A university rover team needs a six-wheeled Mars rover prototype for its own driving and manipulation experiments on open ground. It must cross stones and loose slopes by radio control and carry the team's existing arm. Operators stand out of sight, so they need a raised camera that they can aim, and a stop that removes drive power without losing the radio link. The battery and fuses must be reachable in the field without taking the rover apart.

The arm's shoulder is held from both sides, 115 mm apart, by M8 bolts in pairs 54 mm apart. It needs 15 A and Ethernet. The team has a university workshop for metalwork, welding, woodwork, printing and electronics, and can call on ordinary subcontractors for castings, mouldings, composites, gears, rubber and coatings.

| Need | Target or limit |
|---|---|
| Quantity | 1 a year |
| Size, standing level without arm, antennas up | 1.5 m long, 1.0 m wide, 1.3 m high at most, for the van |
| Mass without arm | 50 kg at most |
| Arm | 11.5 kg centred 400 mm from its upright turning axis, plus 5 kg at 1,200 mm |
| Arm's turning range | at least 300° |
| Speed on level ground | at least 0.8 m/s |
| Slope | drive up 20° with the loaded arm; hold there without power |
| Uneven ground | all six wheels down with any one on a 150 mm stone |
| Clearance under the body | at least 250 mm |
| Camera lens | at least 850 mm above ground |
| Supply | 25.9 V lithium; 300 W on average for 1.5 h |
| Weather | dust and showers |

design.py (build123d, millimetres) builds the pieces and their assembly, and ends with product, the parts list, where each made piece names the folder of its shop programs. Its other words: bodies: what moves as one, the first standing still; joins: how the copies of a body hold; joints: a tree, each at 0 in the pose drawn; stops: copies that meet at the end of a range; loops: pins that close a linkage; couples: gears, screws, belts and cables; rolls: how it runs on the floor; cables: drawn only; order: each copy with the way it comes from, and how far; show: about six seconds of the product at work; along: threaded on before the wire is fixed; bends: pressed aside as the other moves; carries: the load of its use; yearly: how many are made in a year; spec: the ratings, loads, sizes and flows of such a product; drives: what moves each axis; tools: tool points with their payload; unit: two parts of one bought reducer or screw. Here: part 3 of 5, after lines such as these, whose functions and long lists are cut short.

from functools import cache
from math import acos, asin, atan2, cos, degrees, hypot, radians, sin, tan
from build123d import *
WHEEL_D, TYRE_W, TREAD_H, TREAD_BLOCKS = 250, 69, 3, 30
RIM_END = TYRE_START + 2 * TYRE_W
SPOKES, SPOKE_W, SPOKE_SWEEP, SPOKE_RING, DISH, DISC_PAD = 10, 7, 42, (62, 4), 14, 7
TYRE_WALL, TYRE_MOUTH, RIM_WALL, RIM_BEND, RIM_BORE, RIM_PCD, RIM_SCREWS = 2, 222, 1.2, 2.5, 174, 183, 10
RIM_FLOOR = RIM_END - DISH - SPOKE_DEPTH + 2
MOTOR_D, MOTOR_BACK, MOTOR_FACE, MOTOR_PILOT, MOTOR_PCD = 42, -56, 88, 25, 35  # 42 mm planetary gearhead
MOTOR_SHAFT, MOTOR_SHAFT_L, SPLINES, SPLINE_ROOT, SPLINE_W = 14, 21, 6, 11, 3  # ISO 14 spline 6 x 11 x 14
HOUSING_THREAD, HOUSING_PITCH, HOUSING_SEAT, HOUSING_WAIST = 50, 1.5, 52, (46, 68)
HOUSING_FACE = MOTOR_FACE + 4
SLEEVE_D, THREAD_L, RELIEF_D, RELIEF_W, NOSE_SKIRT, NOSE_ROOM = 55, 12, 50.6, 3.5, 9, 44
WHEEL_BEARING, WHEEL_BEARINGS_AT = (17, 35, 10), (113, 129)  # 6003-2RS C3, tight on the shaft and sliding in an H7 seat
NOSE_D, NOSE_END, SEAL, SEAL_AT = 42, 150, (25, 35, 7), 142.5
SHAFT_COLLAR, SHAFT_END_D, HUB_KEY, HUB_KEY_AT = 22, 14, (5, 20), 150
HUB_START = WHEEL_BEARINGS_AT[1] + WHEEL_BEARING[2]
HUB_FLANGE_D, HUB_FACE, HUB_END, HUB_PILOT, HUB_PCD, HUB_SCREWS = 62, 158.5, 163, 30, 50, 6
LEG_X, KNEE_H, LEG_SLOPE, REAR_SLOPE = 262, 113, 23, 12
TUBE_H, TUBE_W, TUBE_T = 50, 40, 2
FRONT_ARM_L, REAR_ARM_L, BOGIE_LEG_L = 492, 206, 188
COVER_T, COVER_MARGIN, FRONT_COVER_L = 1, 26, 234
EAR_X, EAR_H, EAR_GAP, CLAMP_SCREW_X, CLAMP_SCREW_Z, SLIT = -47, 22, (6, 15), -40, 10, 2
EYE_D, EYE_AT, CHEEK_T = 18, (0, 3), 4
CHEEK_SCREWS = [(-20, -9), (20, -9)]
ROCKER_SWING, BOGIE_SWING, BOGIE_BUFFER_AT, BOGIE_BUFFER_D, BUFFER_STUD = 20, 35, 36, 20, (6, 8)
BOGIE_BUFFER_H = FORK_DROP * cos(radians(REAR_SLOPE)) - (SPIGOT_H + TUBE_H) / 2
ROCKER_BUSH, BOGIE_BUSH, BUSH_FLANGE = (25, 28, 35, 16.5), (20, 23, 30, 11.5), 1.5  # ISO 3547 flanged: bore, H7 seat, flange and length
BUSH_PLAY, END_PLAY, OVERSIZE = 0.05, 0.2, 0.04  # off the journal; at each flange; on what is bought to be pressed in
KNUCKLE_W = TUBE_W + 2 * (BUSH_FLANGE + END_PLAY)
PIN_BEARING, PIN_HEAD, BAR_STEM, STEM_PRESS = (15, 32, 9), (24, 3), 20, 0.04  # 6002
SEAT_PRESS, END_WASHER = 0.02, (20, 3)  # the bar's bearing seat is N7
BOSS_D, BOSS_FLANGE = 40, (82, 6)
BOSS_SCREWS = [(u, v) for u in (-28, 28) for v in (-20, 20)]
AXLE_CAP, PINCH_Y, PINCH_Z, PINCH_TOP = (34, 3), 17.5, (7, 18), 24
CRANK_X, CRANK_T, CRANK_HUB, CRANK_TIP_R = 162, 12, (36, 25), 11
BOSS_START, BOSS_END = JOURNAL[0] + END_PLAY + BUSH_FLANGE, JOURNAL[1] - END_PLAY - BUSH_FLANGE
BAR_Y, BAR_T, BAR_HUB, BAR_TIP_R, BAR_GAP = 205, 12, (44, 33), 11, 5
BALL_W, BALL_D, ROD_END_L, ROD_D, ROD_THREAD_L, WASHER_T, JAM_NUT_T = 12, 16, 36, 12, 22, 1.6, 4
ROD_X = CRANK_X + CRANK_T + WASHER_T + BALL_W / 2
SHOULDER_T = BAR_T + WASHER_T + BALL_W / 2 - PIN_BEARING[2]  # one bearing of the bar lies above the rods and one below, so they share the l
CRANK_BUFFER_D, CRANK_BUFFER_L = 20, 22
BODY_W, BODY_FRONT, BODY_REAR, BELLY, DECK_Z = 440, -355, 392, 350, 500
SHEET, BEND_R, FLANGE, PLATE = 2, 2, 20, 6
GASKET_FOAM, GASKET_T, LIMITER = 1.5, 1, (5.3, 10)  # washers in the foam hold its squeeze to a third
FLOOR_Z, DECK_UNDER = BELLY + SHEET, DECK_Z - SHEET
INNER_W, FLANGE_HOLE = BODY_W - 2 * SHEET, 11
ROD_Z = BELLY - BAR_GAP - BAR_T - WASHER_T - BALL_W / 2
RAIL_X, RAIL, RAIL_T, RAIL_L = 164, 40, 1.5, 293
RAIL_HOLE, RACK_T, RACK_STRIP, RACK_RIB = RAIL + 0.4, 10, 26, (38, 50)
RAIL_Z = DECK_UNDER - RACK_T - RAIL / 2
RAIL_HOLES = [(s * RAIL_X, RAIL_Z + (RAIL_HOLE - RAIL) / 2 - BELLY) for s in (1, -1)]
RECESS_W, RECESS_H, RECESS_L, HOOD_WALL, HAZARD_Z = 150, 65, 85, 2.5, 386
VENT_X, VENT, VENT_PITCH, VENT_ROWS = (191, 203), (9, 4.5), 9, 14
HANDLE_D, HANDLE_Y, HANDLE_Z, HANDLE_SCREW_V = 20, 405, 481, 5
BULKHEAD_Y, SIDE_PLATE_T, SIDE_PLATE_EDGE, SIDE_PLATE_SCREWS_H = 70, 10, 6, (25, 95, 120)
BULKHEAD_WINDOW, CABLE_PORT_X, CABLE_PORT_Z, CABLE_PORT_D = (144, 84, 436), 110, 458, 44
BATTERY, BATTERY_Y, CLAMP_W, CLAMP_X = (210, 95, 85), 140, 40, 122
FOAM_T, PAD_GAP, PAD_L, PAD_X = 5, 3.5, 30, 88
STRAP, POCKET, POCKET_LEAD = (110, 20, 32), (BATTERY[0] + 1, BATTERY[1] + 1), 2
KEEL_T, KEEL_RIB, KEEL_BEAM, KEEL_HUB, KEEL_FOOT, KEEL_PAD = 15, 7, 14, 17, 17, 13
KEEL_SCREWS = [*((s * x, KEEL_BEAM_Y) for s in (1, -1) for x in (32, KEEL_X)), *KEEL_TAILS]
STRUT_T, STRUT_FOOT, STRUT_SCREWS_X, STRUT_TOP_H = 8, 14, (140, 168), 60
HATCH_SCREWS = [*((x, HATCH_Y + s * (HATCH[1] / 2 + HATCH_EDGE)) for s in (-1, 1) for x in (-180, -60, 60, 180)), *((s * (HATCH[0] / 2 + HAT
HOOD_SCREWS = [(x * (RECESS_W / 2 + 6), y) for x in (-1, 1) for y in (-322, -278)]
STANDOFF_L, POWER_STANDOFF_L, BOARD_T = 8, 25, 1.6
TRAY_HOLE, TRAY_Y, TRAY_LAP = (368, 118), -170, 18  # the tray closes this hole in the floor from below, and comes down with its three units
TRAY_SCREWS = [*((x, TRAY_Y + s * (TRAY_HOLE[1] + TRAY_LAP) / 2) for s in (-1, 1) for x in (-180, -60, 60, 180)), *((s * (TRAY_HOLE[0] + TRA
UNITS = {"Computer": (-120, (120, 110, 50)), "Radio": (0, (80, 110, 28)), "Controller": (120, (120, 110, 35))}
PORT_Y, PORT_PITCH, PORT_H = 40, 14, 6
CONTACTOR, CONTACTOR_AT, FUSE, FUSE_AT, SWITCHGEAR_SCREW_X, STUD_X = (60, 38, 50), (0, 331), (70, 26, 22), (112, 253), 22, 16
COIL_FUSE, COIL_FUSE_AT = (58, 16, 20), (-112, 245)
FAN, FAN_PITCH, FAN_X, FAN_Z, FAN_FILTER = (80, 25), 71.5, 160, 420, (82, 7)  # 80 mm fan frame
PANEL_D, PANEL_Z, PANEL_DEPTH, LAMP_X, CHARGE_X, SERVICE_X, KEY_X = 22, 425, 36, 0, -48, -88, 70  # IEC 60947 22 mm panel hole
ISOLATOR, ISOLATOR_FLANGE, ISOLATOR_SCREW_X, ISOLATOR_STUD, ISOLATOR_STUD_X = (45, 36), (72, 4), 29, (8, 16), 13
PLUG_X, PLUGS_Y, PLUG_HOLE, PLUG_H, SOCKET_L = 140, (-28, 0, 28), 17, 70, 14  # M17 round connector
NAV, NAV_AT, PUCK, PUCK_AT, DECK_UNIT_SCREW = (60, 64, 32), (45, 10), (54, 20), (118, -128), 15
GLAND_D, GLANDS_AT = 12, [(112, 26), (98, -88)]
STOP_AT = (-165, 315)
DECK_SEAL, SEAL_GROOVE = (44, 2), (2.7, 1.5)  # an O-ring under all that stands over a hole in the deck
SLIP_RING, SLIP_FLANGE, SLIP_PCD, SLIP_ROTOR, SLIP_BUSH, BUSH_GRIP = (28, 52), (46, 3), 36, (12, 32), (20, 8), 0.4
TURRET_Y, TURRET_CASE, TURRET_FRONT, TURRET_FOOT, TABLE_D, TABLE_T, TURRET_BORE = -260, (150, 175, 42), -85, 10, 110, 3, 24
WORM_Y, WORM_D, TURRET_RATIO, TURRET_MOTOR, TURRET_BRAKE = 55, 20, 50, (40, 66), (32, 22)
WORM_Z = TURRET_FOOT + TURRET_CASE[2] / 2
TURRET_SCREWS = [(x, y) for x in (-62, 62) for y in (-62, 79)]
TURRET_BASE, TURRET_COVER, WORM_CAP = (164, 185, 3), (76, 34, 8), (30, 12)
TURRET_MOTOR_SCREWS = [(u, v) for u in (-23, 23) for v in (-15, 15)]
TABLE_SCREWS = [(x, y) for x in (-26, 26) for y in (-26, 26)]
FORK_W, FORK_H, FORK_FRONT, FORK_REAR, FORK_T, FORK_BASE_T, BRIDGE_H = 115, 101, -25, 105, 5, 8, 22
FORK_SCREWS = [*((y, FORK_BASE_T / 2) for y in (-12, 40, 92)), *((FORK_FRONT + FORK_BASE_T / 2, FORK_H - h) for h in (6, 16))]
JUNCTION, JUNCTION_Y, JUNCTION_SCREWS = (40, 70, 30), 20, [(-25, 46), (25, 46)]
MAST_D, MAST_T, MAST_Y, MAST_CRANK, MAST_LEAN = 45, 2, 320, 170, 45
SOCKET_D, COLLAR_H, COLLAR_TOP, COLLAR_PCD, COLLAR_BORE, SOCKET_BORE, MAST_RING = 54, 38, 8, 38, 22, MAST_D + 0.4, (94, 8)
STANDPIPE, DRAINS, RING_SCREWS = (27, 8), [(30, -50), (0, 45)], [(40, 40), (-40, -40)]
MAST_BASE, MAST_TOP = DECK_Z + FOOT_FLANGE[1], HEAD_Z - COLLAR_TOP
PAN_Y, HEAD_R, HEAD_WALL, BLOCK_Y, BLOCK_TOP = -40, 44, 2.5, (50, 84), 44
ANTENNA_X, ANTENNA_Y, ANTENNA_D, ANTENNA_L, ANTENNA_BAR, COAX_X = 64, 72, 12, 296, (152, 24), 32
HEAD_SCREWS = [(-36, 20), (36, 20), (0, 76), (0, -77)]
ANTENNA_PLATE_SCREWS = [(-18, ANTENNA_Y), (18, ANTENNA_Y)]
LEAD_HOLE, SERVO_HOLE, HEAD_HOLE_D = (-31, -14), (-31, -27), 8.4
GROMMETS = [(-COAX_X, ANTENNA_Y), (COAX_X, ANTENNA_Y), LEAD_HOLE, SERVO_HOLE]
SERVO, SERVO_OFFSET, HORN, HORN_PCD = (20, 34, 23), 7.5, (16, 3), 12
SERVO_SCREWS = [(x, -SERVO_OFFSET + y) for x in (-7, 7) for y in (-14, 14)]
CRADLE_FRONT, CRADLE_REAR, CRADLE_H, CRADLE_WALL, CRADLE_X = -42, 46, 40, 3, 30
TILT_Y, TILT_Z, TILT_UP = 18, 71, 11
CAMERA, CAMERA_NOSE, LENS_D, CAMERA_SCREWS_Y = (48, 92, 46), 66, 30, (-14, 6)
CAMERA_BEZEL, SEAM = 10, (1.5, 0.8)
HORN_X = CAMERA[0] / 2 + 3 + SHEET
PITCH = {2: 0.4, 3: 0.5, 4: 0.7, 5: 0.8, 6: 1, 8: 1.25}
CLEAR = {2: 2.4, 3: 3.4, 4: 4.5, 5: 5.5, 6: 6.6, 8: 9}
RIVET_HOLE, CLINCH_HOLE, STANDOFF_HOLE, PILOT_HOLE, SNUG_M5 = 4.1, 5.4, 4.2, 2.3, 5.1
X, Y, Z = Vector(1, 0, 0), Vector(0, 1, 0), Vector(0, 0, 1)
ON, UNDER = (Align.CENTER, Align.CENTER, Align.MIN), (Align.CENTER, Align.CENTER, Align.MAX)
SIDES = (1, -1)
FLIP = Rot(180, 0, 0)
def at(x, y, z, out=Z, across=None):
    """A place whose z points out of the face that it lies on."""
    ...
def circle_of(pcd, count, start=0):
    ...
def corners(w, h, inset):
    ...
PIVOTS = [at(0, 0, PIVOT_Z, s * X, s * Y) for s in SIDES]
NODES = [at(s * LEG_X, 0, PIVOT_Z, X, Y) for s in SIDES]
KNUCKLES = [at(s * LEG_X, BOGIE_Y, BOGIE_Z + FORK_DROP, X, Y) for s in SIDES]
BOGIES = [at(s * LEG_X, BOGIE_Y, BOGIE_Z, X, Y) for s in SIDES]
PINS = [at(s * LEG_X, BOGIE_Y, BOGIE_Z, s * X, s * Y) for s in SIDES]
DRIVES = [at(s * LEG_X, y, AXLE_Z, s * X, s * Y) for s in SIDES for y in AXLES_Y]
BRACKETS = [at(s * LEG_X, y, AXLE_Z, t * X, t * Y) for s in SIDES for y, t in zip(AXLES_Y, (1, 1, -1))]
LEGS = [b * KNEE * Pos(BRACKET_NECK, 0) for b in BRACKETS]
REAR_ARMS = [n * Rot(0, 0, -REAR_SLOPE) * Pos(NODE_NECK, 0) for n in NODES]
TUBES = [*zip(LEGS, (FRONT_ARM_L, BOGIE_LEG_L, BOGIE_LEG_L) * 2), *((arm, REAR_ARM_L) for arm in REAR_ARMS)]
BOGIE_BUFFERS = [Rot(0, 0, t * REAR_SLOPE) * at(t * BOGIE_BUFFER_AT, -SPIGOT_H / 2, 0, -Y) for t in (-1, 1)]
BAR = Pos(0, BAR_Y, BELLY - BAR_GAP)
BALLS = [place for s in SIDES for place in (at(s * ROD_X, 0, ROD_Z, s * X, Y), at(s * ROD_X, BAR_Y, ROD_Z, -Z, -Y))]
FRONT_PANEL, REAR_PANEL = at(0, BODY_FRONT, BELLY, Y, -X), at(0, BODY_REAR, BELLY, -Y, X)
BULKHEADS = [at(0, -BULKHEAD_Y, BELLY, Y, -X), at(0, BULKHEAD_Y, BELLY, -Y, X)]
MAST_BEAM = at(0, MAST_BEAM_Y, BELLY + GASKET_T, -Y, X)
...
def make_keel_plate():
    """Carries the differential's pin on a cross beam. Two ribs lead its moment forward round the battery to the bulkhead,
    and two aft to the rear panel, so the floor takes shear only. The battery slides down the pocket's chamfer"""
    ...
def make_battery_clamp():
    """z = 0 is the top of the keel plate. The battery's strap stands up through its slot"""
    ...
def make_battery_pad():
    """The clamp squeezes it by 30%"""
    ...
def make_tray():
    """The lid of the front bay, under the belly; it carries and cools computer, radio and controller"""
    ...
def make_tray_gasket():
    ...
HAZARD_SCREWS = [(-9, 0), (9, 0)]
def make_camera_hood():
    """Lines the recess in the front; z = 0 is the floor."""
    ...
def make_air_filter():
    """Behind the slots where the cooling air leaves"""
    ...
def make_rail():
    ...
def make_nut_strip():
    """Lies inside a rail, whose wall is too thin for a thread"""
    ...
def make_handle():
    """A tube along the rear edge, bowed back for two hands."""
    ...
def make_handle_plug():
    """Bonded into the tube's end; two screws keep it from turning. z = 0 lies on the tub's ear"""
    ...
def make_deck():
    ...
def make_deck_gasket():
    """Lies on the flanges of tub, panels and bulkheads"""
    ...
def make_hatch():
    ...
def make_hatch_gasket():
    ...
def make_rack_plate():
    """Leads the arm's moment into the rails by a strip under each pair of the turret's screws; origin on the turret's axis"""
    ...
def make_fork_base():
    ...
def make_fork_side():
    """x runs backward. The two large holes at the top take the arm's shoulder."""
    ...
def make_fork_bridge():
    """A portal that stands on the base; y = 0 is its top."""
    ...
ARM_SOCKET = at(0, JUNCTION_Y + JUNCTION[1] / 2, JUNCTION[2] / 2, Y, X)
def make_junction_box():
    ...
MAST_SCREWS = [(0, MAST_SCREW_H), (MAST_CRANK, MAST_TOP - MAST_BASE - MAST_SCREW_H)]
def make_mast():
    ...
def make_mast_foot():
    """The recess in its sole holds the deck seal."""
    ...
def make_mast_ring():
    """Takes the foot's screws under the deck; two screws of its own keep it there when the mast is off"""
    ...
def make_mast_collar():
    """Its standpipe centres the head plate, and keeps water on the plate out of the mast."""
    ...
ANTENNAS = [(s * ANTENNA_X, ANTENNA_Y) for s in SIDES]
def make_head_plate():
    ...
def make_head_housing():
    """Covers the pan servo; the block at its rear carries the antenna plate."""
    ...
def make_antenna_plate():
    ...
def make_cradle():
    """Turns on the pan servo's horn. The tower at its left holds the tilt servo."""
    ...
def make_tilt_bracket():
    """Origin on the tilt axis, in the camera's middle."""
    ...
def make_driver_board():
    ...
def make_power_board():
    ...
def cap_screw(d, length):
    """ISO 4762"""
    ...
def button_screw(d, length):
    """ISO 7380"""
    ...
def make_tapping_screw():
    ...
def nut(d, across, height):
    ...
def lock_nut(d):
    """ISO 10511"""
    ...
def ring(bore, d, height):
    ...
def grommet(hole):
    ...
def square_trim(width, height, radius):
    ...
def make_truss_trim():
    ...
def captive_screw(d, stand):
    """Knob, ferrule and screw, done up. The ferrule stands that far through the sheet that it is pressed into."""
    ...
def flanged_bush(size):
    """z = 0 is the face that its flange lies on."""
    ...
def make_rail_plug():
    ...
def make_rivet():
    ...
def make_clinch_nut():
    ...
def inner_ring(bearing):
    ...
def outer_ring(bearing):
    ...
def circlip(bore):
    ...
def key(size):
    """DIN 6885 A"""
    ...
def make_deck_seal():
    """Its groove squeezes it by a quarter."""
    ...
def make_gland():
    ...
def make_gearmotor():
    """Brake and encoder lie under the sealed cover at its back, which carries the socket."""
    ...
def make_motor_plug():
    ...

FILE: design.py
@cache
def make_gearmotor_shaft():
    plain, end, splines = MOTOR_FACE + 2, MOTOR_FACE + MOTOR_SHAFT_L, spline_section()
    with BuildPart() as shaft:
        revolve(half_section((0, MOTOR_FACE - 11.95), (20, MOTOR_FACE - 11.95), (20, MOTOR_FACE - 8.05), (MOTOR_SHAFT, MOTOR_FACE - 8.05), (MOTOR_SHAFT, end, 1), (0, end)), Axis.Z)
        with BuildSketch(Plane.XY.offset(plain)):
            Circle(MOTOR_SHAFT)
            add(splines, mode=Mode.SUBTRACT)
        extrude(amount=end - plain, mode=Mode.SUBTRACT)
    return shaft.part


@cache
def make_rod_end():
    """ISO 12240-4 series K, M8 female; the shank points to +x."""
    with BuildPart() as end:
        Cylinder(12, 9)
        with Locations(at(9, 0, 0, X)):
            add(Solid.revolve(half_section((0, 0), (8, 0), (12.5, 6), (12.5, ROD_END_L - 14), (16, ROD_END_L - 14), (16, ROD_END_L - 9), (0, ROD_END_L - 9)), 360, Axis.Z))
        Sphere(BALL_D / 2 + 0.02, mode=Mode.SUBTRACT)
        drilled([at(ROD_END_L, 0, 0, X)], 8, 18)
    return end.part


@cache
def make_rod_ball():
    with BuildPart() as ball:
        Sphere(BALL_D / 2)
        Box(BALL_D, BALL_D, BALL_W, mode=Mode.INTERSECT)
        Hole(4.02)
    return ball.part


@cache
def make_crank_buffer():
    with BuildPart() as buffer:
        Cylinder(CRANK_BUFFER_D / 2, CRANK_BUFFER_L - CRANK_BUFFER_D / 2, align=ON)
        with Locations((0, 0, CRANK_BUFFER_L - CRANK_BUFFER_D / 2)):
            Sphere(CRANK_BUFFER_D / 2, arc_size1=0, align=ON)
        Cylinder(2.5, 10, align=UNDER)
    return buffer.part


@cache
def make_bogie_buffer():
    stud, length = BUFFER_STUD
    with BuildPart() as buffer:
        revolve(half_section((0, -length), (stud, -length), (stud, 0), (BOGIE_BUFFER_D, 0), (BOGIE_BUFFER_D, BOGIE_BUFFER_H, 1), (0, BOGIE_BUFFER_H)), Axis.Z)
    return buffer.part


@cache
def make_turret_case():
    top, worm_end = TURRET_FOOT + TURRET_CASE[2], TURRET_CASE[0] - 20
    with BuildPart() as case:
        with BuildSketch(Plane.XY.offset(TURRET_FOOT)):
            with Locations((0, TURRET_FRONT + TURRET_CASE[1] / 2)):
                RectangleRounded(*TURRET_CASE[:2], 6)
        extrude(amount=TURRET_CASE[2])
        with Locations(*TURRET_SCREWS):
            Cylinder(11, TURRET_FOOT, align=ON)
        Cylinder(28, TURRET_FOOT, align=ON)
        with BuildSketch():
            with Locations((0, TURRET_FRONT + TURRET_CASE[1] / 2)):
                RectangleRounded(*TURRET_BASE[:2], 6)
        extrude(amount=TURRET_BASE[2])
        cover = at(TURRET_CASE[0] / 2, TURRET_FRONT + 12 + TURRET_COVER[0] / 2, WORM_Z, X, Y)
        with BuildSketch(Plane(cover)):
            RectangleRounded(*TURRET_COVER[:2], 4)
        extrude(amount=TURRET_COVER[2])
        with Locations(*(cover * Pos(u, v, TURRET_COVER[2]) for u, v in (*corners(*TURRET_COVER[:2], 6), (0, 0)))):
            Cylinder(3.5, 3, align=ON)
        with Locations(*(at(-TURRET_CASE[0] / 2, y, WORM_Z, -X) for y in (WORM_Y, -WORM_Y))):
            Cylinder(WORM_CAP[0] / 2, WORM_CAP[1], align=ON)
        with Locations(*(at(x, TURRET_FRONT, WORM_Z, -Y, X) for x in (-42, 0, 42))):
            Box(32, 24, 3, align=UNDER, mode=Mode.SUBTRACT)
        with Locations(*(at(x, TURRET_FRONT, WORM_Z + 12, -Y) for x in (-63, -21, 21, 63))):
            Cylinder(3.5, 2, align=ON)
        drilled([Pos(0, 0, top)], 2 * WORM_Y - WORM_D, TURRET_CASE[2] - 8)
        drilled([WORM], WORM_D + 0.2, worm_end)
        drilled([WORM * Pos(spot) for spot in TURRET_MOTOR_SCREWS], 4, 8)
        drilled([Pos(x, y, top) for x, y in TURRET_SCREWS], 11, 10)
        drilled([Pos(x, y, top) for x, y in TURRET_SCREWS], CLEAR[6], top)
        drilled([Pos(0, 0, top)], TURRET_BORE, top)
        drilled([at(x, y, 0, -Z) for x, y in SLIP_SCREWS], 3, 8)
        seal_groove()
    return case.part


@cache
def make_turret_table():
    wheel, low = 2 * WORM_Y - WORM_D - 0.2, 8.1 - TURRET_CASE[2] - TABLE_T
    with BuildPart() as table:
        revolve(half_section((TURRET_BORE, low), (wheel, low), (wheel, 0.2 - TABLE_T), (TABLE_D, 0.2 - TABLE_T), (TABLE_D, 0), (TURRET_BORE, 0)), Axis.Z)
        drilled([Pos(spot) for spot in TABLE_SCREWS], 6, 14)
    return table.part


@cache
def make_slip_ring_stator():
    """z = 0 is the deck's underside."""
    (d, length), (rim, thick) = SLIP_RING, SLIP_FLANGE
    with BuildPart() as stator:
        revolve(half_section((0, -length), (d, -length, 1), (d, -thick), (rim, -thick), (rim, 0), (0, 0)), Axis.Z)
        drilled([Pos()], SLIP_ROTOR[0] + 0.1, length - 4)
        drilled([Pos(spot) for spot in SLIP_SCREWS], CLEAR[3], thick)
    return stator.part


@cache
def make_slip_ring_rotor():
    d, top = SLIP_ROTOR
    with BuildPart() as rotor:
        revolve(half_section((0, 4.1 - SLIP_RING[1]), (d, 4.1 - SLIP_RING[1]), (d, top, 1), (0, top)), Axis.Z)
    return rotor.part


def d_shaft(d, start, end, mode=Mode.ADD):
    with BuildSketch(Plane.XY.offset(start)) as section:
        Circle(d / 2)
        with Locations((d / 2 - 1, 0)):
            Rectangle(d, d, align=(Align.MIN, Align.CENTER), mode=Mode.SUBTRACT)
    extrude(section.sketch, amount=end - start, mode=mode)


@cache
def make_turret_worm():
    with BuildPart() as worm:
        with Locations((0, 0, -1)):
            Cylinder(WORM_D / 2, TURRET_CASE[0] - 21.1, align=UNDER)
        d_shaft(8.04, -20, 0, Mode.SUBTRACT)
    return worm.part


@cache
def make_turret_motor():
    with BuildPart() as motor:
        with BuildSketch():
            RectangleRounded(56, TURRET_MOTOR[0], 4)
            holes(TURRET_MOTOR_SCREWS, CLEAR[4])
        extrude(amount=4)
        revolve(half_section((0, 0), (TURRET_MOTOR[0], 0), (*TURRET_MOTOR, 3), (0, TURRET_MOTOR[1])), Axis.Z)
        drilled([FLIP], 8.1, 10)
    return motor.part


@cache
def make_turret_brake():
    """On the motor's tail; its springs apply it when the supply drops."""
    with BuildPart() as brake:
        revolve(half_section((0, 0), (TURRET_BRAKE[0], 0), (*TURRET_BRAKE, 1.5), (0, TURRET_BRAKE[1])), Axis.Z)
        with Locations(*((x, y, TURRET_BRAKE[1]) for x, y in circle_of(TURRET_BRAKE[0] - 10, 3, 90))):
            Cylinder(2, 1.5, align=ON)
    return brake.part


@cache
def make_turret_motor_shaft():
    with BuildPart() as shaft:
        Cylinder(4, 9.9, align=ON)
        d_shaft(8, -18, 0)
    return shaft.part


@cache
def make_servo():
    """Origin on its back, on the output's axis."""
    with BuildPart() as servo:
        with BuildSketch():
            with Locations((0, -SERVO_OFFSET)):
                RectangleRounded(*SERVO[:2], 2)
        extrude(amount=SERVO[2])
        drilled([Pos(0, 0, SERVO[2])], 8.1, 5)
        drilled([at(x, y, 0, -Z) for x, y in SERVO_SCREWS], 2, 5)
    return servo.part


@cache
def make_servo_horn():
    top = SERVO[2] + HORN[1]
    with BuildPart() as horn:
        revolve(half_section((0, SERVO[2] - 4.9), (8, SERVO[2] - 4.9), (8, SERVO[2] + 0.2), (HORN[0], SERVO[2] + 0.2), (HORN[0], top), (0, top)), Axis.Z)
        drilled([Pos(x, y, top) for x, y in HORN_SCREWS], 2, HORN[1])
    return horn.part


@cache
def make_camera():
    with BuildPart() as camera:
        with Locations((0, CAMERA[1] / 2 - CAMERA_NOSE, 0)):
            Box(*CAMERA)
        fillet(camera.edges().filter_by(Axis.Y), 2)
        with BuildSketch(Plane.XZ.offset(CAMERA_NOSE - CAMERA_BEZEL)):
            Rectangle(CAMERA[0], CAMERA[2])
            RectangleRounded(CAMERA[0] - 2 * SEAM[1], CAMERA[2] - 2 * SEAM[1], 2, mode=Mode.SUBTRACT)
        extrude(amount=SEAM[0], mode=Mode.SUBTRACT)
        drilled([at(0, -CAMERA_NOSE, 0, -Y)], LENS_D, 8)
        drilled([at(0, y, -CAMERA[2] / 2, -Z) for y in CAMERA_SCREWS_Y], 3, 6)
    return camera.part


@cache
def make_lens():
    with BuildPart() as lens:
        revolve(half_section((0, 0), (LENS_D - 4, 0), (LENS_D - 4, 4, 2), (0, 4)), Axis.Z)
    return lens.part


@cache
def make_hazard_camera():
    with BuildPart() as camera:
        with BuildSketch():
            RectangleRounded(26, 26, 4)
        extrude(amount=10)
        Cylinder(7, 18, align=ON)
        drilled([Pos(0, 0, 18)], 10, 2)
        drilled([at(x, y, 0, -Z) for x, y in HAZARD_SCREWS], 3, 7)
    return camera.part


@cache
def make_antenna():
    with BuildPart() as antenna:
        revolve(half_section((0, -10), (8, -10), (8, 0), (ANTENNA_D, 0), (ANTENNA_D, 150), (7, ANTENNA_L, 1.5), (0, ANTENNA_L)), Axis.Z)
    return antenna.part


@cache
def make_leg_socket():
    with BuildPart() as socket:
        revolve(half_section((0, -SOCKET_L), (PLUG_HOLE, -SOCKET_L), (PLUG_HOLE, 0), (25, 0), (25, 20, 2), (0, 20)), Axis.Z)
    return socket.part


@cache
def make_leg_plug():
    return ring(7, 21, PLUG_H - 37)


@cache
def make_plug_nut():
    with BuildPart() as part:
        revolve(half_section((7, 0), (23, 0), (23, 17, 3), (7, 17)), Axis.Z)
    return part.part


@cache
def make_arm_socket():
    with BuildPart() as socket:
        revolve(half_section((0, -10), (PLUG_HOLE, -10), (PLUG_HOLE, 0), (23, 0), (23, 3), (19, 3), (19, 14), (15, 14), (15, 5), (0, 5)), Axis.Z)
    return socket.part


def boxed_unit(size, screws, ports=(), radius=4):
    """A closed unit with blind M4 threads in its base and sockets on its lid."""
    with BuildPart() as unit:
        with BuildSketch():
            RectangleRounded(*size[:2], radius)
        extrude(amount=size[2])
        for spot in ports:
            with Locations((*spot, size[2])):
                Box(10, 12, PORT_H, align=ON)
        if screws:
            drilled([at(x, y, 0, -Z) for x, y in screws], 4, 8)
    return unit.part


def ports_of(count):
    return [((k - (count - 1) / 2) * PORT_PITCH, PORT_Y) for k in range(count)]


PORT_COUNTS = {"Computer": 8, "Radio": 4, "Controller": 5}
PAIR_X = [(s * SWITCHGEAR_SCREW_X, 0) for s in SIDES]
PAIR_Y = [(0, s * DECK_UNIT_SCREW) for s in SIDES]
STUDS, SMALL_STUDS = [(s * STUD_X, 0) for s in SIDES], [(0, s * 12) for s in SIDES]


def tray_unit(name):
    return boxed_unit(UNITS[name][1], corners(*UNITS[name][1][:2], 10), ports_of(PORT_COUNTS[name]))


BATTERY_PORTS = [(s * 60, BATTERY[1] / 2 - 14, BATTERY[2]) for s in SIDES]  # XT90 socket, and the fused one for charging


@cache
def make_battery():
    length, width, height = STRAP
    with BuildPart() as battery:
        add(boxed_unit(BATTERY, (), radius=5))
        with Locations(*BATTERY_PORTS):
            Box(30, 12, PORT_H, align=ON)
        with BuildSketch(Plane.XZ.shift_origin((0, 0, BATTERY[2]))):
            RectangleRounded(length, 2 * height, 20)
            RectangleRounded(length - 3, 2 * height - 3, 18.5, mode=Mode.SUBTRACT)
        extrude(amount=width / 2, both=True)
    return battery.part


@cache
def make_navigation_unit():
    with BuildPart() as unit:
        add(boxed_unit(NAV, PAIR_Y))
        seal_groove()
    return unit.part

@cache
def make_puck():
    with BuildPart() as puck:
        Cylinder(PUCK[0] / 2, PUCK[1], align=ON)
        fillet(puck.edges().sort_by(Axis.Z)[-1], 10)
        drilled([at(x, y, 0, -Z) for x, y in PAIR_Y], 4, 8)
        seal_groove()
    return puck.part


@cache
def make_fan():
    with BuildPart() as fan:
        with BuildSketch():
            RectangleRounded(FAN[0], FAN[0], 4)
            Circle(FAN[0] / 2 - 2, mode=Mode.SUBTRACT)
            Circle(16)
            with PolarLocations(27, 7):
                Rectangle(24, 3, rotation=20)
            holes(corners(FAN_PITCH, FAN_PITCH, 0), CLEAR[4])
        extrude(amount=FAN[1])
    return fan.part


@cache
def make_fan_filter():
    with BuildPart() as frame:
        with BuildSketch():
            RectangleRounded(FAN_FILTER[0], FAN_FILTER[0], 5)
            for d in (22, 40, 58, 76):
                with BuildSketch(mode=Mode.SUBTRACT):
                    Circle(d / 2)
                    Circle(d / 2 - 7, mode=Mode.SUBTRACT)
            with PolarLocations(0, 2, angular_range=180):
                Rectangle(FAN[0], 2)
            holes(corners(FAN_PITCH, FAN_PITCH, 0), CLEAR[4])
        extrude(amount=FAN_FILTER[1])
        drilled([FLIP], FAN[0] - 4, FOAM_T)
    return frame.part


@cache
def make_filter_mat():
    with BuildPart() as mat:
        Cylinder(FAN[0] / 2 - 2, FOAM_T, align=ON)
    return mat.part


def panel_device(*front):
    """z = 0 is the panel's outer face; front: the outline of what stands before it."""
    with BuildPart() as device:
        revolve(half_section((0, -PANEL_DEPTH), (20, -PANEL_DEPTH), (20, -14), (PANEL_D, -14), (PANEL_D, 0), (29, 0), *front), Axis.Z)
    return device.part


@cache
def make_stop_button():
    return panel_device((29, 10), (18, 10), (18, 18), (40, 18), (40, 30, 5), (0, 30))


@cache
def make_key_switch():
    """z = 0 is the panel's inner face; the neck and its key stand through it."""
    (d, depth), (length, thick) = ISOLATOR, ISOLATOR_FLANGE
    with BuildPart() as switch:
        with BuildSketch():
            SlotOverall(length, 16)
            holes([(s * ISOLATOR_SCREW_X, 0) for s in SIDES], CLEAR[5])
        extrude(amount=-thick)
        revolve(half_section((0, -depth), (d, -depth, 2), (d, 0), (PANEL_D, 0), (PANEL_D, 14, 1), (0, 14)), Axis.Z)
        Box(20, 5, 34, align=ON)
        with Locations(*((s * ISOLATOR_STUD_X, 0, -depth) for s in SIDES)):
            Cylinder(ISOLATOR_STUD[0] / 2, ISOLATOR_STUD[1], align=UNDER)
    return switch.part


@cache
def make_capped_socket():
    return panel_device((29, 3), (26, 3), (26, 14, 1.5), (0, 14))


@cache
def make_lamp():
    return panel_device((29, 4), (24, 4), (24, 18, 6), (0, 18))


# ---------------------------------------------------------------- assembly

HALF_W, CHEEK_FACE = BODY_W / 2, KNUCKLE_W / 2 + CHEEK_T
BAR_BEARINGS = [BAR * Pos(0, 0, -SHOULDER_T - k * PIN_BEARING[2]) for k in (1, 2)]
BAR_STACK_END = -SHOULDER_T - 2 * PIN_BEARING[2]
SHAFT_ENDS = [*(p * at(0, 0, -CHEEK_FACE, -Z) for p in PINS), BAR * at(0, 0, BAR_STACK_END, -Z), *(p * Pos(0, 0, HUB_END) for p in DRIVES)]
KEEL_TOP, FORK_TOP = FLOOR_Z + KEEL_T, TABLE * Pos(0, 0, FORK_BASE_T)
KEY_SWITCH, STOP_BUTTON = at(KEY_X, BODY_REAR - SHEET, PANEL_Z, Y, X), Pos(*STOP_AT, DECK_Z)
PANEL_DEVICES = [at(x, BODY_REAR, PANEL_Z, Y, X) for x in (LAMP_X, CHARGE_X, SERVICE_X)]
RIMS, SLIP_RING_PLACE = [p * at(0, 0, RIM_FLOOR - RIM_WALL, -Z, X) for p in DRIVES], Pos(0, TURRET_Y, DECK_UNDER)
TYRES = [p * Pos(0, 0, RIM_END - TYRE_W) * turn for p in DRIVES for turn in (FLIP, Pos())]
# The windows that the cables pass: (tube, window), on the side toward the body
CABLE_WINDOWS = [(k, end) for k in range(len(TUBES)) for end in ((0,) if k in (0, 3) else (0, -1))]
TILT_SERVO_PLACE = CRADLE * TILT_SERVO
FANS = [REAR_PANEL * Pos(s * FAN_X, FAN_Z - BELLY) for s in SIDES]


def facing(place, out):
    """The same spot, looking out another way."""
    return at(*place.position, out)


def outer_face(tube, u):
    """A spot on the side of a leg tube that looks away from the body."""
    s = 1 if tube.position.X > 0 else -1
    middle = tube * Pos(u, 0)
    return at(*(middle.position + s * X * TUBE_W / 2), s * X, Plane(tube).x_dir)


def inner_window(k, end):
    tube, length = TUBES[k]
    inward = -1 if tube.position.X * Plane(tube).z_dir.X > 0 else 1
    return tube * Pos(truss_spots(length)[end], 0, inward * (TUBE_W - TUBE_T) / 2 - TUBE_T / 2)


if __name__ == "__main__":
    assembly = Compound(children=[
        Pos(0, 0, BELLY) * make_tub(),  # Tub-1
        FRONT_PANEL * make_front_panel(),  # Front panel-1
        REAR_PANEL * make_rear_panel(),  # Rear panel-1
        *[p * make_bulkhead() for p in BULKHEADS],  # Bulkhead
        MAST_BEAM * make_mast_beam(),  # Mast beam-1
        BULKHEADS[0] * Pos(0, BULKHEAD_WINDOW[2] - BELLY) * square_trim(*BULKHEAD_WINDOW[:2], 10),  # Window trim-1
        *[BULKHEADS[1] * Pos(spot) * square_trim(RAIL_HOLE, RAIL_HOLE, 2) for spot in RAIL_HOLES],  # Notch trim
        *[BULKHEADS[1] * Pos(s * CABLE_PORT_X, CABLE_PORT_Z - BELLY) * grommet(CABLE_PORT_D) for s in SIDES],  # Port grommet
        *[p * Pos(0, 0, INNER_W / 2 - SIDE_PLATE_T) * make_side_plate() for p in PIVOTS],  # Side plate
        *[p * at(x, h, 0, -Z) * button_screw(4, 10) for p in BULKHEADS for x, h in SIDE_PLATE_SCREWS],  # Bulkhead screw
        *[p * make_rivet() for p in RIVETS],  # Rivet
        *[p * make_clinch_nut() for p in (*DECK_NUTS, *(at(x, y, DECK_UNDER, -Z) for x, y in HATCH_SCREWS), *(Pos(x, y, FLOOR_Z) for x, y in TRAY_SCREWS))],  # Clinch nut
        Pos(0, HANDLE_Y, HANDLE_Z) * make_handle(),  # Handle-1
        *[at(s * INNER_W / 2, HANDLE_Y, HANDLE_Z, s * X, Y) * make_handle_plug() for s in SIDES],  # Handle plug
        *[p * button_screw(4, 12) for p in HANDLE_SCREWS],  # Handle screw
        Pos(0, 0, FLOOR_Z) * make_keel_plate(),  # Keel plate-1
        *[at(x, y, BELLY, -Z) * button_screw(5, 12) for x, y in KEEL_SCREWS],  # Keel screw
        *[Pos(0, -SHEET, FLOOR_Z) * p * button_screw(4, 10) for p in KEEL_ENDS],  # Keel end screw
        *[FRONT_PANEL * Pos(s * sum(VENT_X) / 2, (WEB_LOW + WEB_HIGH) / 2, SHEET) * make_air_filter() for s in SIDES],  # Air filter
        Pos(0, 0, FLOOR_Z) * make_camera_hood(),  # Camera hood-1
        *[at(x, y, BELLY, -Z) * make_tapping_screw() for x, y in HOOD_SCREWS],  # Hood screw
        HAZARD * make_hazard_camera(),  # Hazard camera-1
        *[HAZARD * at(x, y, -HOOD_WALL, -Z) * button_screw(3, 8) for x, y in HAZARD_SCREWS],  # Hazard camera screw

        *[p * make_rocker_boss() for p in PIVOTS],  # Rocker boss
        *[p * Pos(u, v, HALF_W + BOSS_FLANGE[1]) * button_screw(6, 16) for p in PIVOTS for u, v in BOSS_SCREWS],  # Boss screw
        *[p * end * flanged_bush(ROCKER_BUSH) for p in PIVOTS for end in (at(0, 0, BOSS_START, -Z), at(0, 0, BOSS_END))],  # Rocker bush
        *[p * make_rocker_axle() for p in PIVOTS],  # Rocker axle
        *[p * Pos(0, 0, CRANK_X) * make_crank() for p in PIVOTS],  # Crank
        *[p * Pos(0, 0, CRANK_X) * screw * cap_screw(5, 30) for p in PIVOTS for screw in PINCH_SCREWS],  # Pinch screw
        *[Pos(x, y, FLOOR_Z) * make_crank_wiper() for x, y in CRANK_SLOTS],  # Crank wiper
        *[p * end * make_axle_cap() for p in PIVOTS for end in (at(0, 0, CRANK_X, -Z), at(0, 0, LEG_X + TUBE_W / 2))],  # Axle cap
        *[p * end * Pos(0, 0, AXLE_CAP[1]) * button_screw(8, 16) for p in PIVOTS for end in (at(0, 0, CRANK_X, -Z), at(0, 0, LEG_X + TUBE_W / 2))],  # Axle screw
        *[p * Pos(x, h, SHEET) * make_crank_buffer() for p in BULKHEADS for x, h in CRANK_BUFFERS],  # Crank buffer
        *[p * make_buffer_strut() for p in STRUTS],  # Buffer strut
        *[p * at(x, h, -STRUT_T, -Z) * button_screw(4, 20) for p in BULKHEADS for x, h in STRUT_SCREWS],  # Strut screw
        *[at(x, y, BELLY, -Z) * button_screw(4, 10) for x, y in STRUT_FLOOR_SCREWS],  # Strut foot screw

        BAR * make_differential_bar(),  # Differential bar-1
        Pos(0, BAR_Y, KEEL_TOP) * make_bar_pin(),  # Bar pin-1
        *[p * outer_ring(PIN_BEARING) for p in BAR_BEARINGS],  # Pin bearing outer
        *[p * inner_ring(PIN_BEARING) for p in BAR_BEARINGS],  # Pin bearing inner
        BAR * at(0, 0, BAR_STACK_END, -Z) * circlip(PIN_BEARING[1]),  # Pin circlip-1
        *[p * make_end_washer() for p in SHAFT_ENDS],  # End washer
        *[p * Pos(0, 0, END_WASHER[1]) * button_screw(6, 12) for p in SHAFT_ENDS],  # End screw
        *[at(s * ROD_X, BAR_Y / 2, ROD_Z, Y) * make_tie_rod() for s in SIDES],  # Tie rod
        *[p * make_rod_end() for p in BALLS],  # Rod end
        *[p * make_rod_ball() for p in BALLS],  # Rod ball
        *[p * at(ROD_END_L, 0, 0, X) * nut(8, 13, JAM_NUT_T) for p in BALLS],  # Jam nut
        *[p * Pos(0, 0, -BALL_W / 2 - WASHER_T) * ring(8.4, 16, WASHER_T) for p in BALLS],  # Ball washer
        *[p * Pos(0, 0, BALL_W / 2) * cap_screw(8, 25) for p in BALLS],  # Ball screw

        *[p * make_rocker_node() for p in NODES],  # Rocker node
        *[LEGS[k] * make_front_arm() for k in (0, 3)],  # Front arm
        *[p * make_rear_arm() for p in REAR_ARMS],  # Rear arm
        *[p * make_knuckle() for p in KNUCKLES],  # Knuckle
        *[p * b * make_bogie_buffer() for p in KNUCKLES for b in BOGIE_BUFFERS],  # Bogie buffer
        *[p * Pos(0, 0, z) * make_fork_cheek() for p in KNUCKLES for z in (KNUCKLE_W / 2, -CHEEK_FACE)],  # Fork cheek
        *[p * at(u, v, s * CHEEK_FACE, s * Z) * button_screw(5, 12) for p in KNUCKLES for s in SIDES for u, v in CHEEK_SCREWS],  # Cheek screw
        *[p * Pos(0, 0, CHEEK_FACE) * make_bogie_pin() for p in PINS],  # Bogie pin
        *[p * Pos(0, 0, -KNUCKLE_W / 2) * make_bogie_spacer() for p in BOGIES],  # Bogie spacer
        *[p * face * flanged_bush(BOGIE_BUSH) for p in BOGIES for face in both_faces(TUBE_W)],  # Bogie bush
        *[p * make_bogie_node() for p in BOGIES],  # Bogie node
        *[LEGS[k] * make_bogie_leg() for k in (1, 2, 4, 5)],  # Bogie leg
        *[p * make_leg_bracket() for p in BRACKETS],  # Leg bracket
        *[facing(p * Pos(u, v), s * X) * Pos(0, 0, TUBE_W / 2) * button_screw(5, 10) for p, length in TUBES for s in SIDES for u, v in tube_screws(length)],  # Tube screw
        *[outer_face(LEGS[k], FRONT_ARM_L - COVER_MARGIN - FRONT_COVER_L / 2) * make_front_cover() for k in (0, 3)],  # Front cover
        *[outer_face(p, REAR_ARM_L / 2) * make_rear_cover() for p in REAR_ARMS],  # Rear cover
        *[outer_face(LEGS[k], BOGIE_LEG_L / 2) * make_bogie_cover() for k in (1, 2, 4, 5)],  # Bogie cover
        *[inner_window(k, end) * make_truss_trim() for k, end in CABLE_WINDOWS],  # Truss trim
        *[p * at(CLAMP_SCREW_X, -EAR_H / 2, s * CLAMP_SCREW_Z, -Y) * cap_screw(5, 20) for p in BRACKETS for s in SIDES],  # Clamp screw

        *[p * make_motor_housing() for p in DRIVES],  # Motor housing
        *[p * make_gearmotor() for p in DRIVES],  # Gearmotor
        *[p * make_gearmotor_shaft() for p in DRIVES],  # Gearmotor shaft
        *[p * Pos(x, y, HOUSING_FACE) * cap_screw(4, 10) for p in DRIVES for x, y in MOTOR_SCREWS],  # Motor screw
        *[p * MOTOR_PORT * make_motor_plug() for p in DRIVES],  # Motor plug
        *[p * make_bearing_nose() for p in DRIVES],  # Bearing nose
        *[p * Pos(0, 0, z) * outer_ring(WHEEL_BEARING) for p in DRIVES for z in WHEEL_BEARINGS_AT],  # Wheel bearing outer
        *[p * Pos(0, 0, z) * inner_ring(WHEEL_BEARING) for p in DRIVES for z in WHEEL_BEARINGS_AT],  # Wheel bearing inner
        *[p * Pos(0, 0, WHEEL_BEARINGS_AT[0] + WHEEL_BEARING[2]) * make_wheel_spacer() for p in DRIVES],  # Wheel spacer
        *[p * Pos(0, 0, WHEEL_BEARINGS_AT[0] + WHEEL_BEARING[2]) * make_outer_spacer() for p in DRIVES],  # Outer spacer
        *[p * Pos(0, 0, HUB_START) * circlip(WHEEL_BEARING[1]) for p in DRIVES],  # Wheel circlip
        *[p * Pos(0, 0, SEAL_AT) * ring(SEAL[0], SEAL[1] + OVERSIZE, SEAL[2]) for p in DRIVES],  # Lip seal
        *[p * make_drive_shaft() for p in DRIVES],  # Drive shaft
        *[p * key_place(SHAFT_END_D, HUB_KEY[0], HUB_KEY_AT) * key(HUB_KEY) for p in DRIVES],  # Hub key
        *[p * make_wheel_hub() for p in DRIVES],  # Wheel hub
        *[p * make_rim() for p in RIMS],  # Rim
        *[p * make_tyre_insert() for p in TYRES],  # Tyre insert
        *[p * make_tyre() for p in TYRES],  # Tyre
        *[p * make_spoke_disc() for p in DRIVES],  # Spoke disc
        *[p * Pos(spot) * make_tapping_screw() for p in RIMS for spot in circle_of(RIM_PCD, RIM_SCREWS)],  # Rim screw
        *[p * Pos(0, 0, HUB_FACE + DISC_PAD) * make_hub_ring() for p in DRIVES],  # Hub ring
        *[p * Pos(x, y, HUB_FACE + DISC_PAD + SHEET) * button_screw(5, 16) for p in DRIVES for x, y in circle_of(HUB_PCD, HUB_SCREWS)],  # Wheel screw

        Pos(0, BATTERY_Y, FLOOR_Z) * make_battery(),  # Battery-1
        Pos(0, BATTERY_Y, KEEL_TOP) * make_battery_clamp(),  # Battery clamp-1
        *[Pos(s * PAD_X, BATTERY_Y, FLOOR_Z + BATTERY[2]) * make_battery_pad() for s in SIDES],  # Battery pad
        *[Pos(s * CLAMP_X, BATTERY_Y, KEEL_TOP + SHEET) * captive_screw(5, 0) for s in SIDES],  # Battery screw
        *[Pos(x, y, BELLY) * ring(3, STANDOFF_HOLE, STANDOFF_L) for x, y in DRIVER_POSTS],  # Board standoff
        *[Pos(x, y, BELLY) * ring(3, STANDOFF_HOLE, POWER_STANDOFF_L) for x, y in POWER_POSTS],  # Power standoff
        *[p * make_driver_board() for p in DRIVERS],  # Driver board
        POWER_BOARD * make_power_board(),  # Power board-1
        *[Pos(x, y, BELLY + h + BOARD_T) * button_screw(3, 6) for posts, h in ((DRIVER_POSTS, STANDOFF_L), (POWER_POSTS, POWER_STANDOFF_L)) for x, y in posts],  # Board screw
        CONTACTOR_PLACE * boxed_unit(CONTACTOR, PAIR_X, [*STUDS, *SMALL_STUDS]),  # Contactor-1
        FUSE_PLACE * boxed_unit(FUSE, PAIR_X, STUDS),  # Main fuse-1
        COIL_FUSE_PLACE * boxed_unit(COIL_FUSE, PAIR_X, STUDS),  # Coil fuse-1
        *[at(x, y, BELLY, -Z) * button_screw(4, 8) for x, y in SWITCHGEAR_SCREWS],  # Switchgear screw
        Pos(0, 0, TRAY_TOP - SHEET) * make_tray(),  # Tray-1
        Pos(0, 0, TRAY_TOP) * make_tray_gasket(),  # Tray gasket-1
        *[Pos(x, y, TRAY_TOP) * ring(*LIMITER, GASKET_T) for x, y in TRAY_SCREWS],  # Tray washer
        *[at(x, y, TRAY_TOP - SHEET, -Z) * button_screw(4, 8) for x, y in TRAY_SCREWS],  # Tray screw
        Pos(UNITS["Computer"][0], TRAY_Y, TRAY_TOP) * tray_unit("Computer"),  # Computer-1
        Pos(UNITS["Radio"][0], TRAY_Y, TRAY_TOP) * tray_unit("Radio"),  # Radio-1
        Pos(UNITS["Controller"][0], TRAY_Y, TRAY_TOP) * tray_unit("Controller"),  # Controller-1
        *[at(x, y, TRAY_TOP - SHEET, -Z) * button_screw(4, 8) for x, y in UNIT_SCREWS],  # Unit screw
        *[p * Pos(0, 0, SHEET) * make_fan() for p in FANS],  # Fan
        *[p * FLIP * make_fan_filter() for p in FANS],  # Fan filter
        *[p * FLIP * make_filter_mat() for p in FANS],  # Filter mat
        *[REAR_PANEL * at(x, h, -FAN_FILTER[1], -Z) * button_screw(4, 40) for x, h in FAN_SCREWS],  # Fan screw
        *[REAR_PANEL * Pos(x, h, SHEET + FAN[1]) * lock_nut(4) for x, h in FAN_SCREWS],  # Fan nut
        STOP_BUTTON * make_stop_button(),  # Stop button-1
        KEY_SWITCH * make_key_switch(),  # Key switch-1
        *[REAR_PANEL * at(x, h, 0, -Z) * button_screw(5, 16) for x, h in ISOLATOR_SCREWS],  # Key switch screw
        *[REAR_PANEL * Pos(x, h, SHEET + ISOLATOR_FLANGE[1]) * lock_nut(5) for x, h in ISOLATOR_SCREWS],  # Key switch nut
        PANEL_DEVICES[0] * make_lamp(),  # Lamp-1
        PANEL_DEVICES[1] * make_capped_socket(),  # Charge socket-1
        PANEL_DEVICES[2] * make_capped_socket(),  # Service socket-1
        *[p * at(0, 0, -SHEET, -Z) * nut(PANEL_D, 27, 6) for p in (*PANEL_DEVICES, STOP_BUTTON)],  # Panel nut

        Pos(0, 0, DECK_UNDER - GASKET_T) * make_deck_gasket(),  # Deck gasket-1
        Pos(0, 0, DECK_UNDER) * make_deck(),  # Deck-1
        *[Pos(x, y, DECK_Z) * button_screw(4, 8) for x, y in DECK_SCREWS],  # Deck screw
        Pos(0, 0, DECK_Z) * make_hatch_gasket(),  # Hatch gasket-1
        *[Pos(x, y, DECK_UNDER - GASKET_T) * ring(*LIMITER, GASKET_T) for x, y in GASKET_SCREWS],  # Gasket washer
        Pos(0, 0, DECK_Z + GASKET_T) * make_hatch(),  # Hatch-1
        *[Pos(x, y, DECK_Z + GASKET_T + SHEET) * captive_screw(4, GASKET_T) for x, y in HATCH_SCREWS],  # Hatch screw
        *[Pos(x, y, DECK_Z + SEAL_GROOVE[1] / 2) * make_deck_seal() for x, y in (NAV_AT, PUCK_AT, (0, TURRET_Y), (0, MAST_Y))],  # Deck seal
        Pos(0, TURRET_Y, DECK_UNDER - RACK_T) * make_rack_plate(),  # Rack plate-1
        *[Pos(s * RAIL_X, BODY_FRONT, RAIL_Z) * make_rail() for s in SIDES],  # Rail
        *[Pos(s * RAIL_X, 0, RAIL_Z + RAIL / 2 - RAIL_T - PLATE) * make_nut_strip() for s in SIDES],  # Nut strip
        *[at(s * RAIL_X, BODY_FRONT + RAIL_L, RAIL_Z, Y, X) * make_rail_plug() for s in SIDES],  # Rail plug
        *[Pos(x, y, DECK_Z) * button_screw(5, 20) for x, y in RAIL_SCREWS],  # Rail screw
        *[Pos(x, y, DECK_Z) * make_leg_socket() for x, y in PLUGS],  # Leg socket
        *[Pos(x, y, DECK_Z + 20) * make_leg_plug() for x, y in PLUGS],  # Leg plug
        *[Pos(x, y, DECK_Z + PLUG_H - 17) * make_plug_nut() for x, y in PLUGS],  # Plug nut
        *[p * nut(PLUG_HOLE, 22, 4) for p in (*(at(x, y, DECK_UNDER, -Z, Y) * Rot(0, 0, 30) for x, y in PLUGS), FORK_TOP * ARM_SOCKET * at(0, 0, -2, -Z, X))],  # Socket nut
        *[Pos(x, y, DECK_Z) * make_gland() for x, y in GLANDS_AT],  # Deck gland
        *[at(x, y, DECK_UNDER, -Z) * nut(GLAND_D, 18, 6) for x, y in GLANDS_AT],  # Gland nut
        Pos(*NAV_AT, DECK_Z) * make_navigation_unit(),  # Navigation unit-1
        Pos(*PUCK_AT, DECK_Z) * make_puck(),  # Satellite antenna-1
        *[at(x, y, DECK_UNDER, -Z) * button_screw(4, 8) for x, y in DECK_UNIT_SCREWS],  # Deck unit screw

        TURRET * make_turret_case(),  # Turret case-1
        TABLE * make_turret_table(),  # Turret table-1
        TURRET * WORM * make_turret_worm(),  # Turret worm-1
        TURRET * WORM * make_turret_motor(),  # Turret motor-1
        TURRET * WORM * Pos(0, 0, TURRET_MOTOR[1]) * make_turret_brake(),  # Turret brake-1
        TURRET * WORM * make_turret_motor_shaft(),  # Turret motor shaft-1
        *[TURRET * WORM * Pos(u, v, 4) * cap_screw(4, 10) for u, v in TURRET_MOTOR_SCREWS],  # Turret motor screw
        *[TURRET * Pos(x, y, TURRET_CASE[2]) * cap_screw(6, 55) for x, y in TURRET_SCREWS],  # Turret screw
        SLIP_RING_PLACE * make_slip_ring_stator(),  # Slip ring stator-1
        SLIP_RING_PLACE * make_slip_ring_rotor(),  # Slip ring rotor-1
        *[SLIP_RING_PLACE * at(x, y, -SLIP_FLANGE[1], -Z) * button_screw(3, 10) for x, y in SLIP_SCREWS],  # Slip ring screw
        TURRET * Pos(0, 0, SLIP_BUSH[0]) * ring(SLIP_ROTOR[0] - BUSH_GRIP, TURRET_BORE + BUSH_GRIP, SLIP_BUSH[1]),  # Slip ring bush-1
        TABLE * make_fork_base(),  # Fork base-1
        *[TABLE * at(x, 0, 0, X, Y) * make_fork_side() for x in (FORK_W / 2, -FORK_W / 2 - FORK_T)],  # Fork side

        TABLE * at(0, FORK_FRONT + FORK_BASE_T, FORK_H, -Y, X) * make_fork_bridge(),  # Fork bridge-1
        *[TABLE * at(s * (FORK_W / 2 + FORK_T), y, z, s * X) * button_screw(4, 12) for s in SIDES for y, z in FORK_SCREWS],  # Fork screw
        *[FORK_TOP * Pos(spot) * button_screw(6, 20) for spot in TABLE_SCREWS],  # Table screw
        FORK_TOP * make_junction_box(),  # Junction box-1
        *[FORK_TOP * Pos(x, y, 3) * button_screw(3, 10) for x, y in JUNCTION_SCREWS],  # Junction screw
        FORK_TOP * ARM_SOCKET * make_arm_socket(),  # Arm socket-1

        Pos(0, MAST_Y, DECK_Z) * make_mast_foot(),  # Mast foot-1
        Pos(0, MAST_Y, DECK_UNDER - MAST_RING[1]) * make_mast_ring(),  # Mast ring-1
        *[Pos(x, MAST_Y + y, DECK_Z) * button_screw(4, 8) for x, y in RING_SCREWS],  # Ring screw
        *[Pos(x, MAST_Y + y, MAST_BASE) * button_screw(6, 16) for x, y in FOOT_SCREWS],  # Foot screw
        Pos(0, MAST_Y, MAST_BASE) * make_mast(),  # Mast-1
        HEAD * make_mast_collar(),  # Mast collar-1
        *[at(SOCKET_D / 2, MAST_Y + y, MAST_BASE + z, X) * button_screw(4, 6) for y, z in MAST_SCREWS],  # Mast screw
        HEAD * make_head_plate(),  # Head plate-1
        *[HEAD * Pos(spot) * grommet(HEAD_HOLE_D) for spot in GROMMETS],  # Grommet
        *[HEAD * Pos(x, y, SHEET) * button_screw(4, 8) for x, y in COLLAR_SCREWS],  # Collar screw
        HEAD * make_head_housing(),  # Head housing-1
        *[HEAD * at(x, y, 0, -Z) * make_tapping_screw() for x, y in HEAD_SCREWS],  # Housing screw
        HEAD * Pos(0, 0, BLOCK_TOP) * make_antenna_plate(),  # Antenna plate-1
        *[HEAD * Pos(x, y, BLOCK_TOP + SHEET) * make_tapping_screw() for x, y in ANTENNA_PLATE_SCREWS],  # Antenna plate screw
        *[HEAD * Pos(x, y, SHEET) * make_antenna() for x, y in ANTENNAS],  # Antenna
        *[HEAD * at(x, y, 0, -Z) * nut(8, 13, JAM_NUT_T) for x, y in ANTENNAS],  # Antenna nut
        *[p * make_servo() for p in (PAN_SERVO, TILT_SERVO_PLACE)],  # Servo
        *[p * make_servo_horn() for p in (PAN_SERVO, TILT_SERVO_PLACE * Rot(0, 0, TILT_UP))],  # Servo horn
        *[p * at(x, y, -wall, -Z) * cap_screw(2, 6) for p, wall in ((PAN_SERVO, SHEET), (TILT_SERVO_PLACE, HEAD_WALL)) for x, y in SERVO_SCREWS],  # Servo screw
        CRADLE * make_cradle(),  # Cradle-1
        *[CRADLE * Pos(x, y, CRADLE_WALL) * cap_screw(2, 5) for x, y in HORN_SCREWS],  # Pan horn screw
        TILT * make_tilt_bracket(),  # Tilt bracket-1
        *[TILT * at(HORN_X - SHEET, y, z, -X) * cap_screw(2, 4) for y, z in HORN_SCREWS],  # Tilt horn screw
        TILT * make_camera(),  # Camera-1
        TILT * at(0, 8 - CAMERA_NOSE, 0, -Y) * make_lens(),  # Lens-1
        *[TILT * at(0, y, -CAMERA[2] / 2 - SHEET, -Z) * button_screw(3, 6) for y in CAMERA_SCREWS_Y],  # Camera screw
    ])


# ---------------------------------------------------------------- bill of materials

AL, AL_SHEET, AL_HARD, STAINLESS = "aluminium 6061-T6", "aluminium 5052-H32", "aluminium 7075-T6", "stainless steel 303"
BLACK, GOLD, GREY, DARK, BRIGHT = "#1d1e21 paint", "#c9971c anodised aluminium", "#8d97a6 anodised aluminium", "#3a3d42 anodised aluminium", "aluminium"
WHITE_NYLON, DARK_NYLON, BLACK_PLASTIC, BLUE_PLASTIC = "white plastic", "#2a2e34 plastic", "black plastic", "#6fa8e0 plastic"


def made(material, finish, *names, **more):
    return {name: {"folder": name.lower().replace(" ", "_"), "material": material, "finish": finish, **more} for name in names}


def bought(what, *names, **more):
    return {name: {"bought": what, **more} for name in names}


def thread(d, start, end, male=False, pitch=None):
    return {"male": male, "d": d, "pitch": pitch or PITCH[d], "from": list(start), "to": list(end)}


def threads(d, spots, start, end):
    return [thread(d, (x, y, start), (x, y, end)) for x, y in spots]


def axial(d, pitch, start, end, male=False):
    return thread(d, (0, 0, start), (0, 0, end), male, pitch)


def unit_threads(name):
    return threads(4, corners(*UNITS[name][1][:2], 10), 0, 8)


GEARMOTOR = "sealed DC gear motor 42 mm, 24 V 80 W, 81:1, splined shaft, with spring-applied brake 0.4 N m, encoder and thermistor"
REDUCER = "worm slewing reducer 50:1, 100 N m, 250 N m of tilting moment, hollow table, with absolute encoder"
TURRET_GEARMOTOR = "DC gear motor 40 mm, 24 V 30 W, 60:1, 100 rpm, 2 N m, with spring-applied brake 0.1 N m and thermistor"
BUS_SERVO = "bus servo 20 x 34 x 26, aluminium case and horn, 12 V, 1 N m"
ROD_END = "rod end M8 female, ISO 12240-4"
CONNECTOR = "round connector M17, 4 poles of 14 A and 5 of 3 A, wired in place, IP67"
CAPSULE = "capsule slip ring 28 mm, 2 ways of 20 A and Ethernet"
FILTER_UNIT = "fan filter 80 mm, with mat and snap-on grille"
BLOCK_CAMERA = "block camera 1080p, 5 V 2 W"

PIECES = {
    **made(AL_SHEET, BLACK, "Tub", "Front panel", "Rear panel", "Bulkhead", "Mast beam", "Hatch", "Tray", "Tilt bracket"),
    **made(AL_SHEET, BRIGHT, "Battery clamp", "Antenna plate"),
    **made(AL, BRIGHT, "Side plate", "Keel plate", "Rack plate", "Nut strip", "Mast ring", "Mast collar", "Head plate", "Hub ring", "Axle cap", "Buffer strut", "Wheel spacer", "Outer spacer"),
    **made(AL, DARK, "Rocker boss", "Rocker node", "Knuckle", "Bogie node", "Fork cheek", "Leg bracket", "Mast foot"),
    **made(AL, BLACK, "Deck", "Rail", "Handle", "Handle plug"),
    **made("aluminium 6063-T6", BLACK, "Mast"),
    **made(AL, GOLD, "Front arm", "Rear arm", "Bogie leg"),
    **made(AL_SHEET, GOLD, "Rim"),
    **made(AL, GREY, "Fork base", "Fork side", "Fork bridge"),
    **made(AL, DARK, "Motor housing", threads=[axial(HOUSING_THREAD, HOUSING_PITCH, HOUSING_FACE, HOUSING_FACE - THREAD_L, True)]),
    **made(AL, DARK, "Bearing nose", threads=[axial(HOUSING_THREAD, HOUSING_PITCH, HOUSING_FACE - THREAD_L, HOUSING_FACE - RELIEF_W)]),
    **made(AL_HARD, GREY, "Wheel hub"),
    **made(AL_HARD, DARK, "Crank", "Differential bar"),
    **made(AL_HARD, GOLD, "Tie rod"),
    **made("alloy steel 42CrMo4", "nickel", "Drive shaft", "Rocker axle"),  # quenched and tempered as sold
    **made(STAINLESS, "stainless steel", "Bogie pin", "Bar pin", "Bogie spacer"),
    **made("stainless steel 304", "stainless steel", "End washer"),
    **made("ASA", "#222428 plastic", "Front cover", "Rear cover", "Bogie cover"),
    **made("PA12", "#606166 plastic", "Spoke disc"),
    **made("PA12", DARK_NYLON, "Head housing"),
    **made("PA12", BLACK_PLASTIC, "Camera hood"),
    **made("PA12", WHITE_NYLON, "Cradle", "Junction box"),
    **made("rubber NR", "#454345 plastic", "Tyre"),
    **made("foam", "#2a2a2a plastic", "Air filter"),  # open-cell polyurethane
    **made("foam", "black rubber", "Deck gasket", "Hatch gasket", "Tray gasket", "Battery pad"),  # closed-cell EPDM
    **made("rubber EPDM", "black rubber", "Crank wiper"),
    **made("FR4", "green", "Driver board", "Power board"),

    **bought("ISO7380 M3x6", "Board screw", "Camera screw"),
    **bought("ISO7380 M3x8", "Hazard camera screw"),
    **bought("ISO7380 M3x10", "Junction screw", "Slip ring screw"),
    **bought("ISO7380 M4x6", "Mast screw"),
    **bought("ISO7380 M4x8", "Switchgear screw", "Deck unit screw", "Collar screw"),
    **bought("ISO7380 M4x8", "Deck screw", "Ring screw", "Tray screw", "Unit screw", finish="blackened steel"),
    **bought("ISO7380 M4x10", "Bulkhead screw", "Keel end screw", "Strut foot screw"),
    **bought("ISO7380 M4x12", "Fork screw", "Handle screw"),
    **bought("ISO7380 M4x20", "Strut screw"),
    **bought("ISO7380 M4x40", "Fan screw"),
    **bought("ISO7380 M5x10", "Tube screw"),
    **bought("ISO7380 M5x12", "Cheek screw", "Keel screw"),
    **bought("ISO7380 M5x16", "Wheel screw", "Key switch screw"),
    **bought("ISO7380 M5x20", "Rail screw"),
    **bought("ISO7380 M6x12", "End screw"),
    **bought("ISO7380 M6x16", "Boss screw", "Foot screw"),
    **bought("ISO7380 M6x20", "Table screw"),
    **bought("ISO7380 M8x16", "Axle screw"),
    **bought("ISO4762 M2x4", "Tilt horn screw"),
    **bought("ISO4762 M2x5", "Pan horn screw"),
    **bought("ISO4762 M2x6", "Servo screw"),
    **bought("ISO4762 M4x10", "Motor screw", "Turret motor screw"),
    **bought("ISO4762 M5x20", "Clamp screw"),
    **bought("ISO4762 M5x30", "Pinch screw"),
    **bought("ISO4762 M6x55", "Turret screw"),
    **bought("ISO4762 M8x25", "Ball screw"),
    **bought("TAPPING 2.9x9.5", "Hood screw", "Housing screw", "Antenna plate screw", "Rim screw"),
    **bought("RIVET 4x4", "Rivet", finish=BLACK),
    **bought("CLINCH M4", "Clinch nut"),
    **bought("STANDOFF M3x8", "Board standoff"),
    **bought("STANDOFF M3x25", "Power standoff"),
    **bought("ISO10511 M4", "Fan nut"),
    **bought("ISO10511 M5", "Key switch nut"),
    **bought("ISO4035 M8", "Jam nut", "Antenna nut"),
    **bought("ISO4035 M12x1.5", "Gland nut"),
    **bought("ISO7089 M5", "Gasket washer", "Tray washer"),
    **bought("ISO7089 M8", "Ball washer"),
    **bought("GLAND M12", "Deck gland", finish=BLACK_PLASTIC),
    **bought("ORING 44x2", "Deck seal"),
    **bought("BEARING 6002", "Pin bearing outer", "Pin bearing inner"),
    **bought("BEARING 6003", "Wheel bearing outer", "Wheel bearing inner"),  # sealed, C3
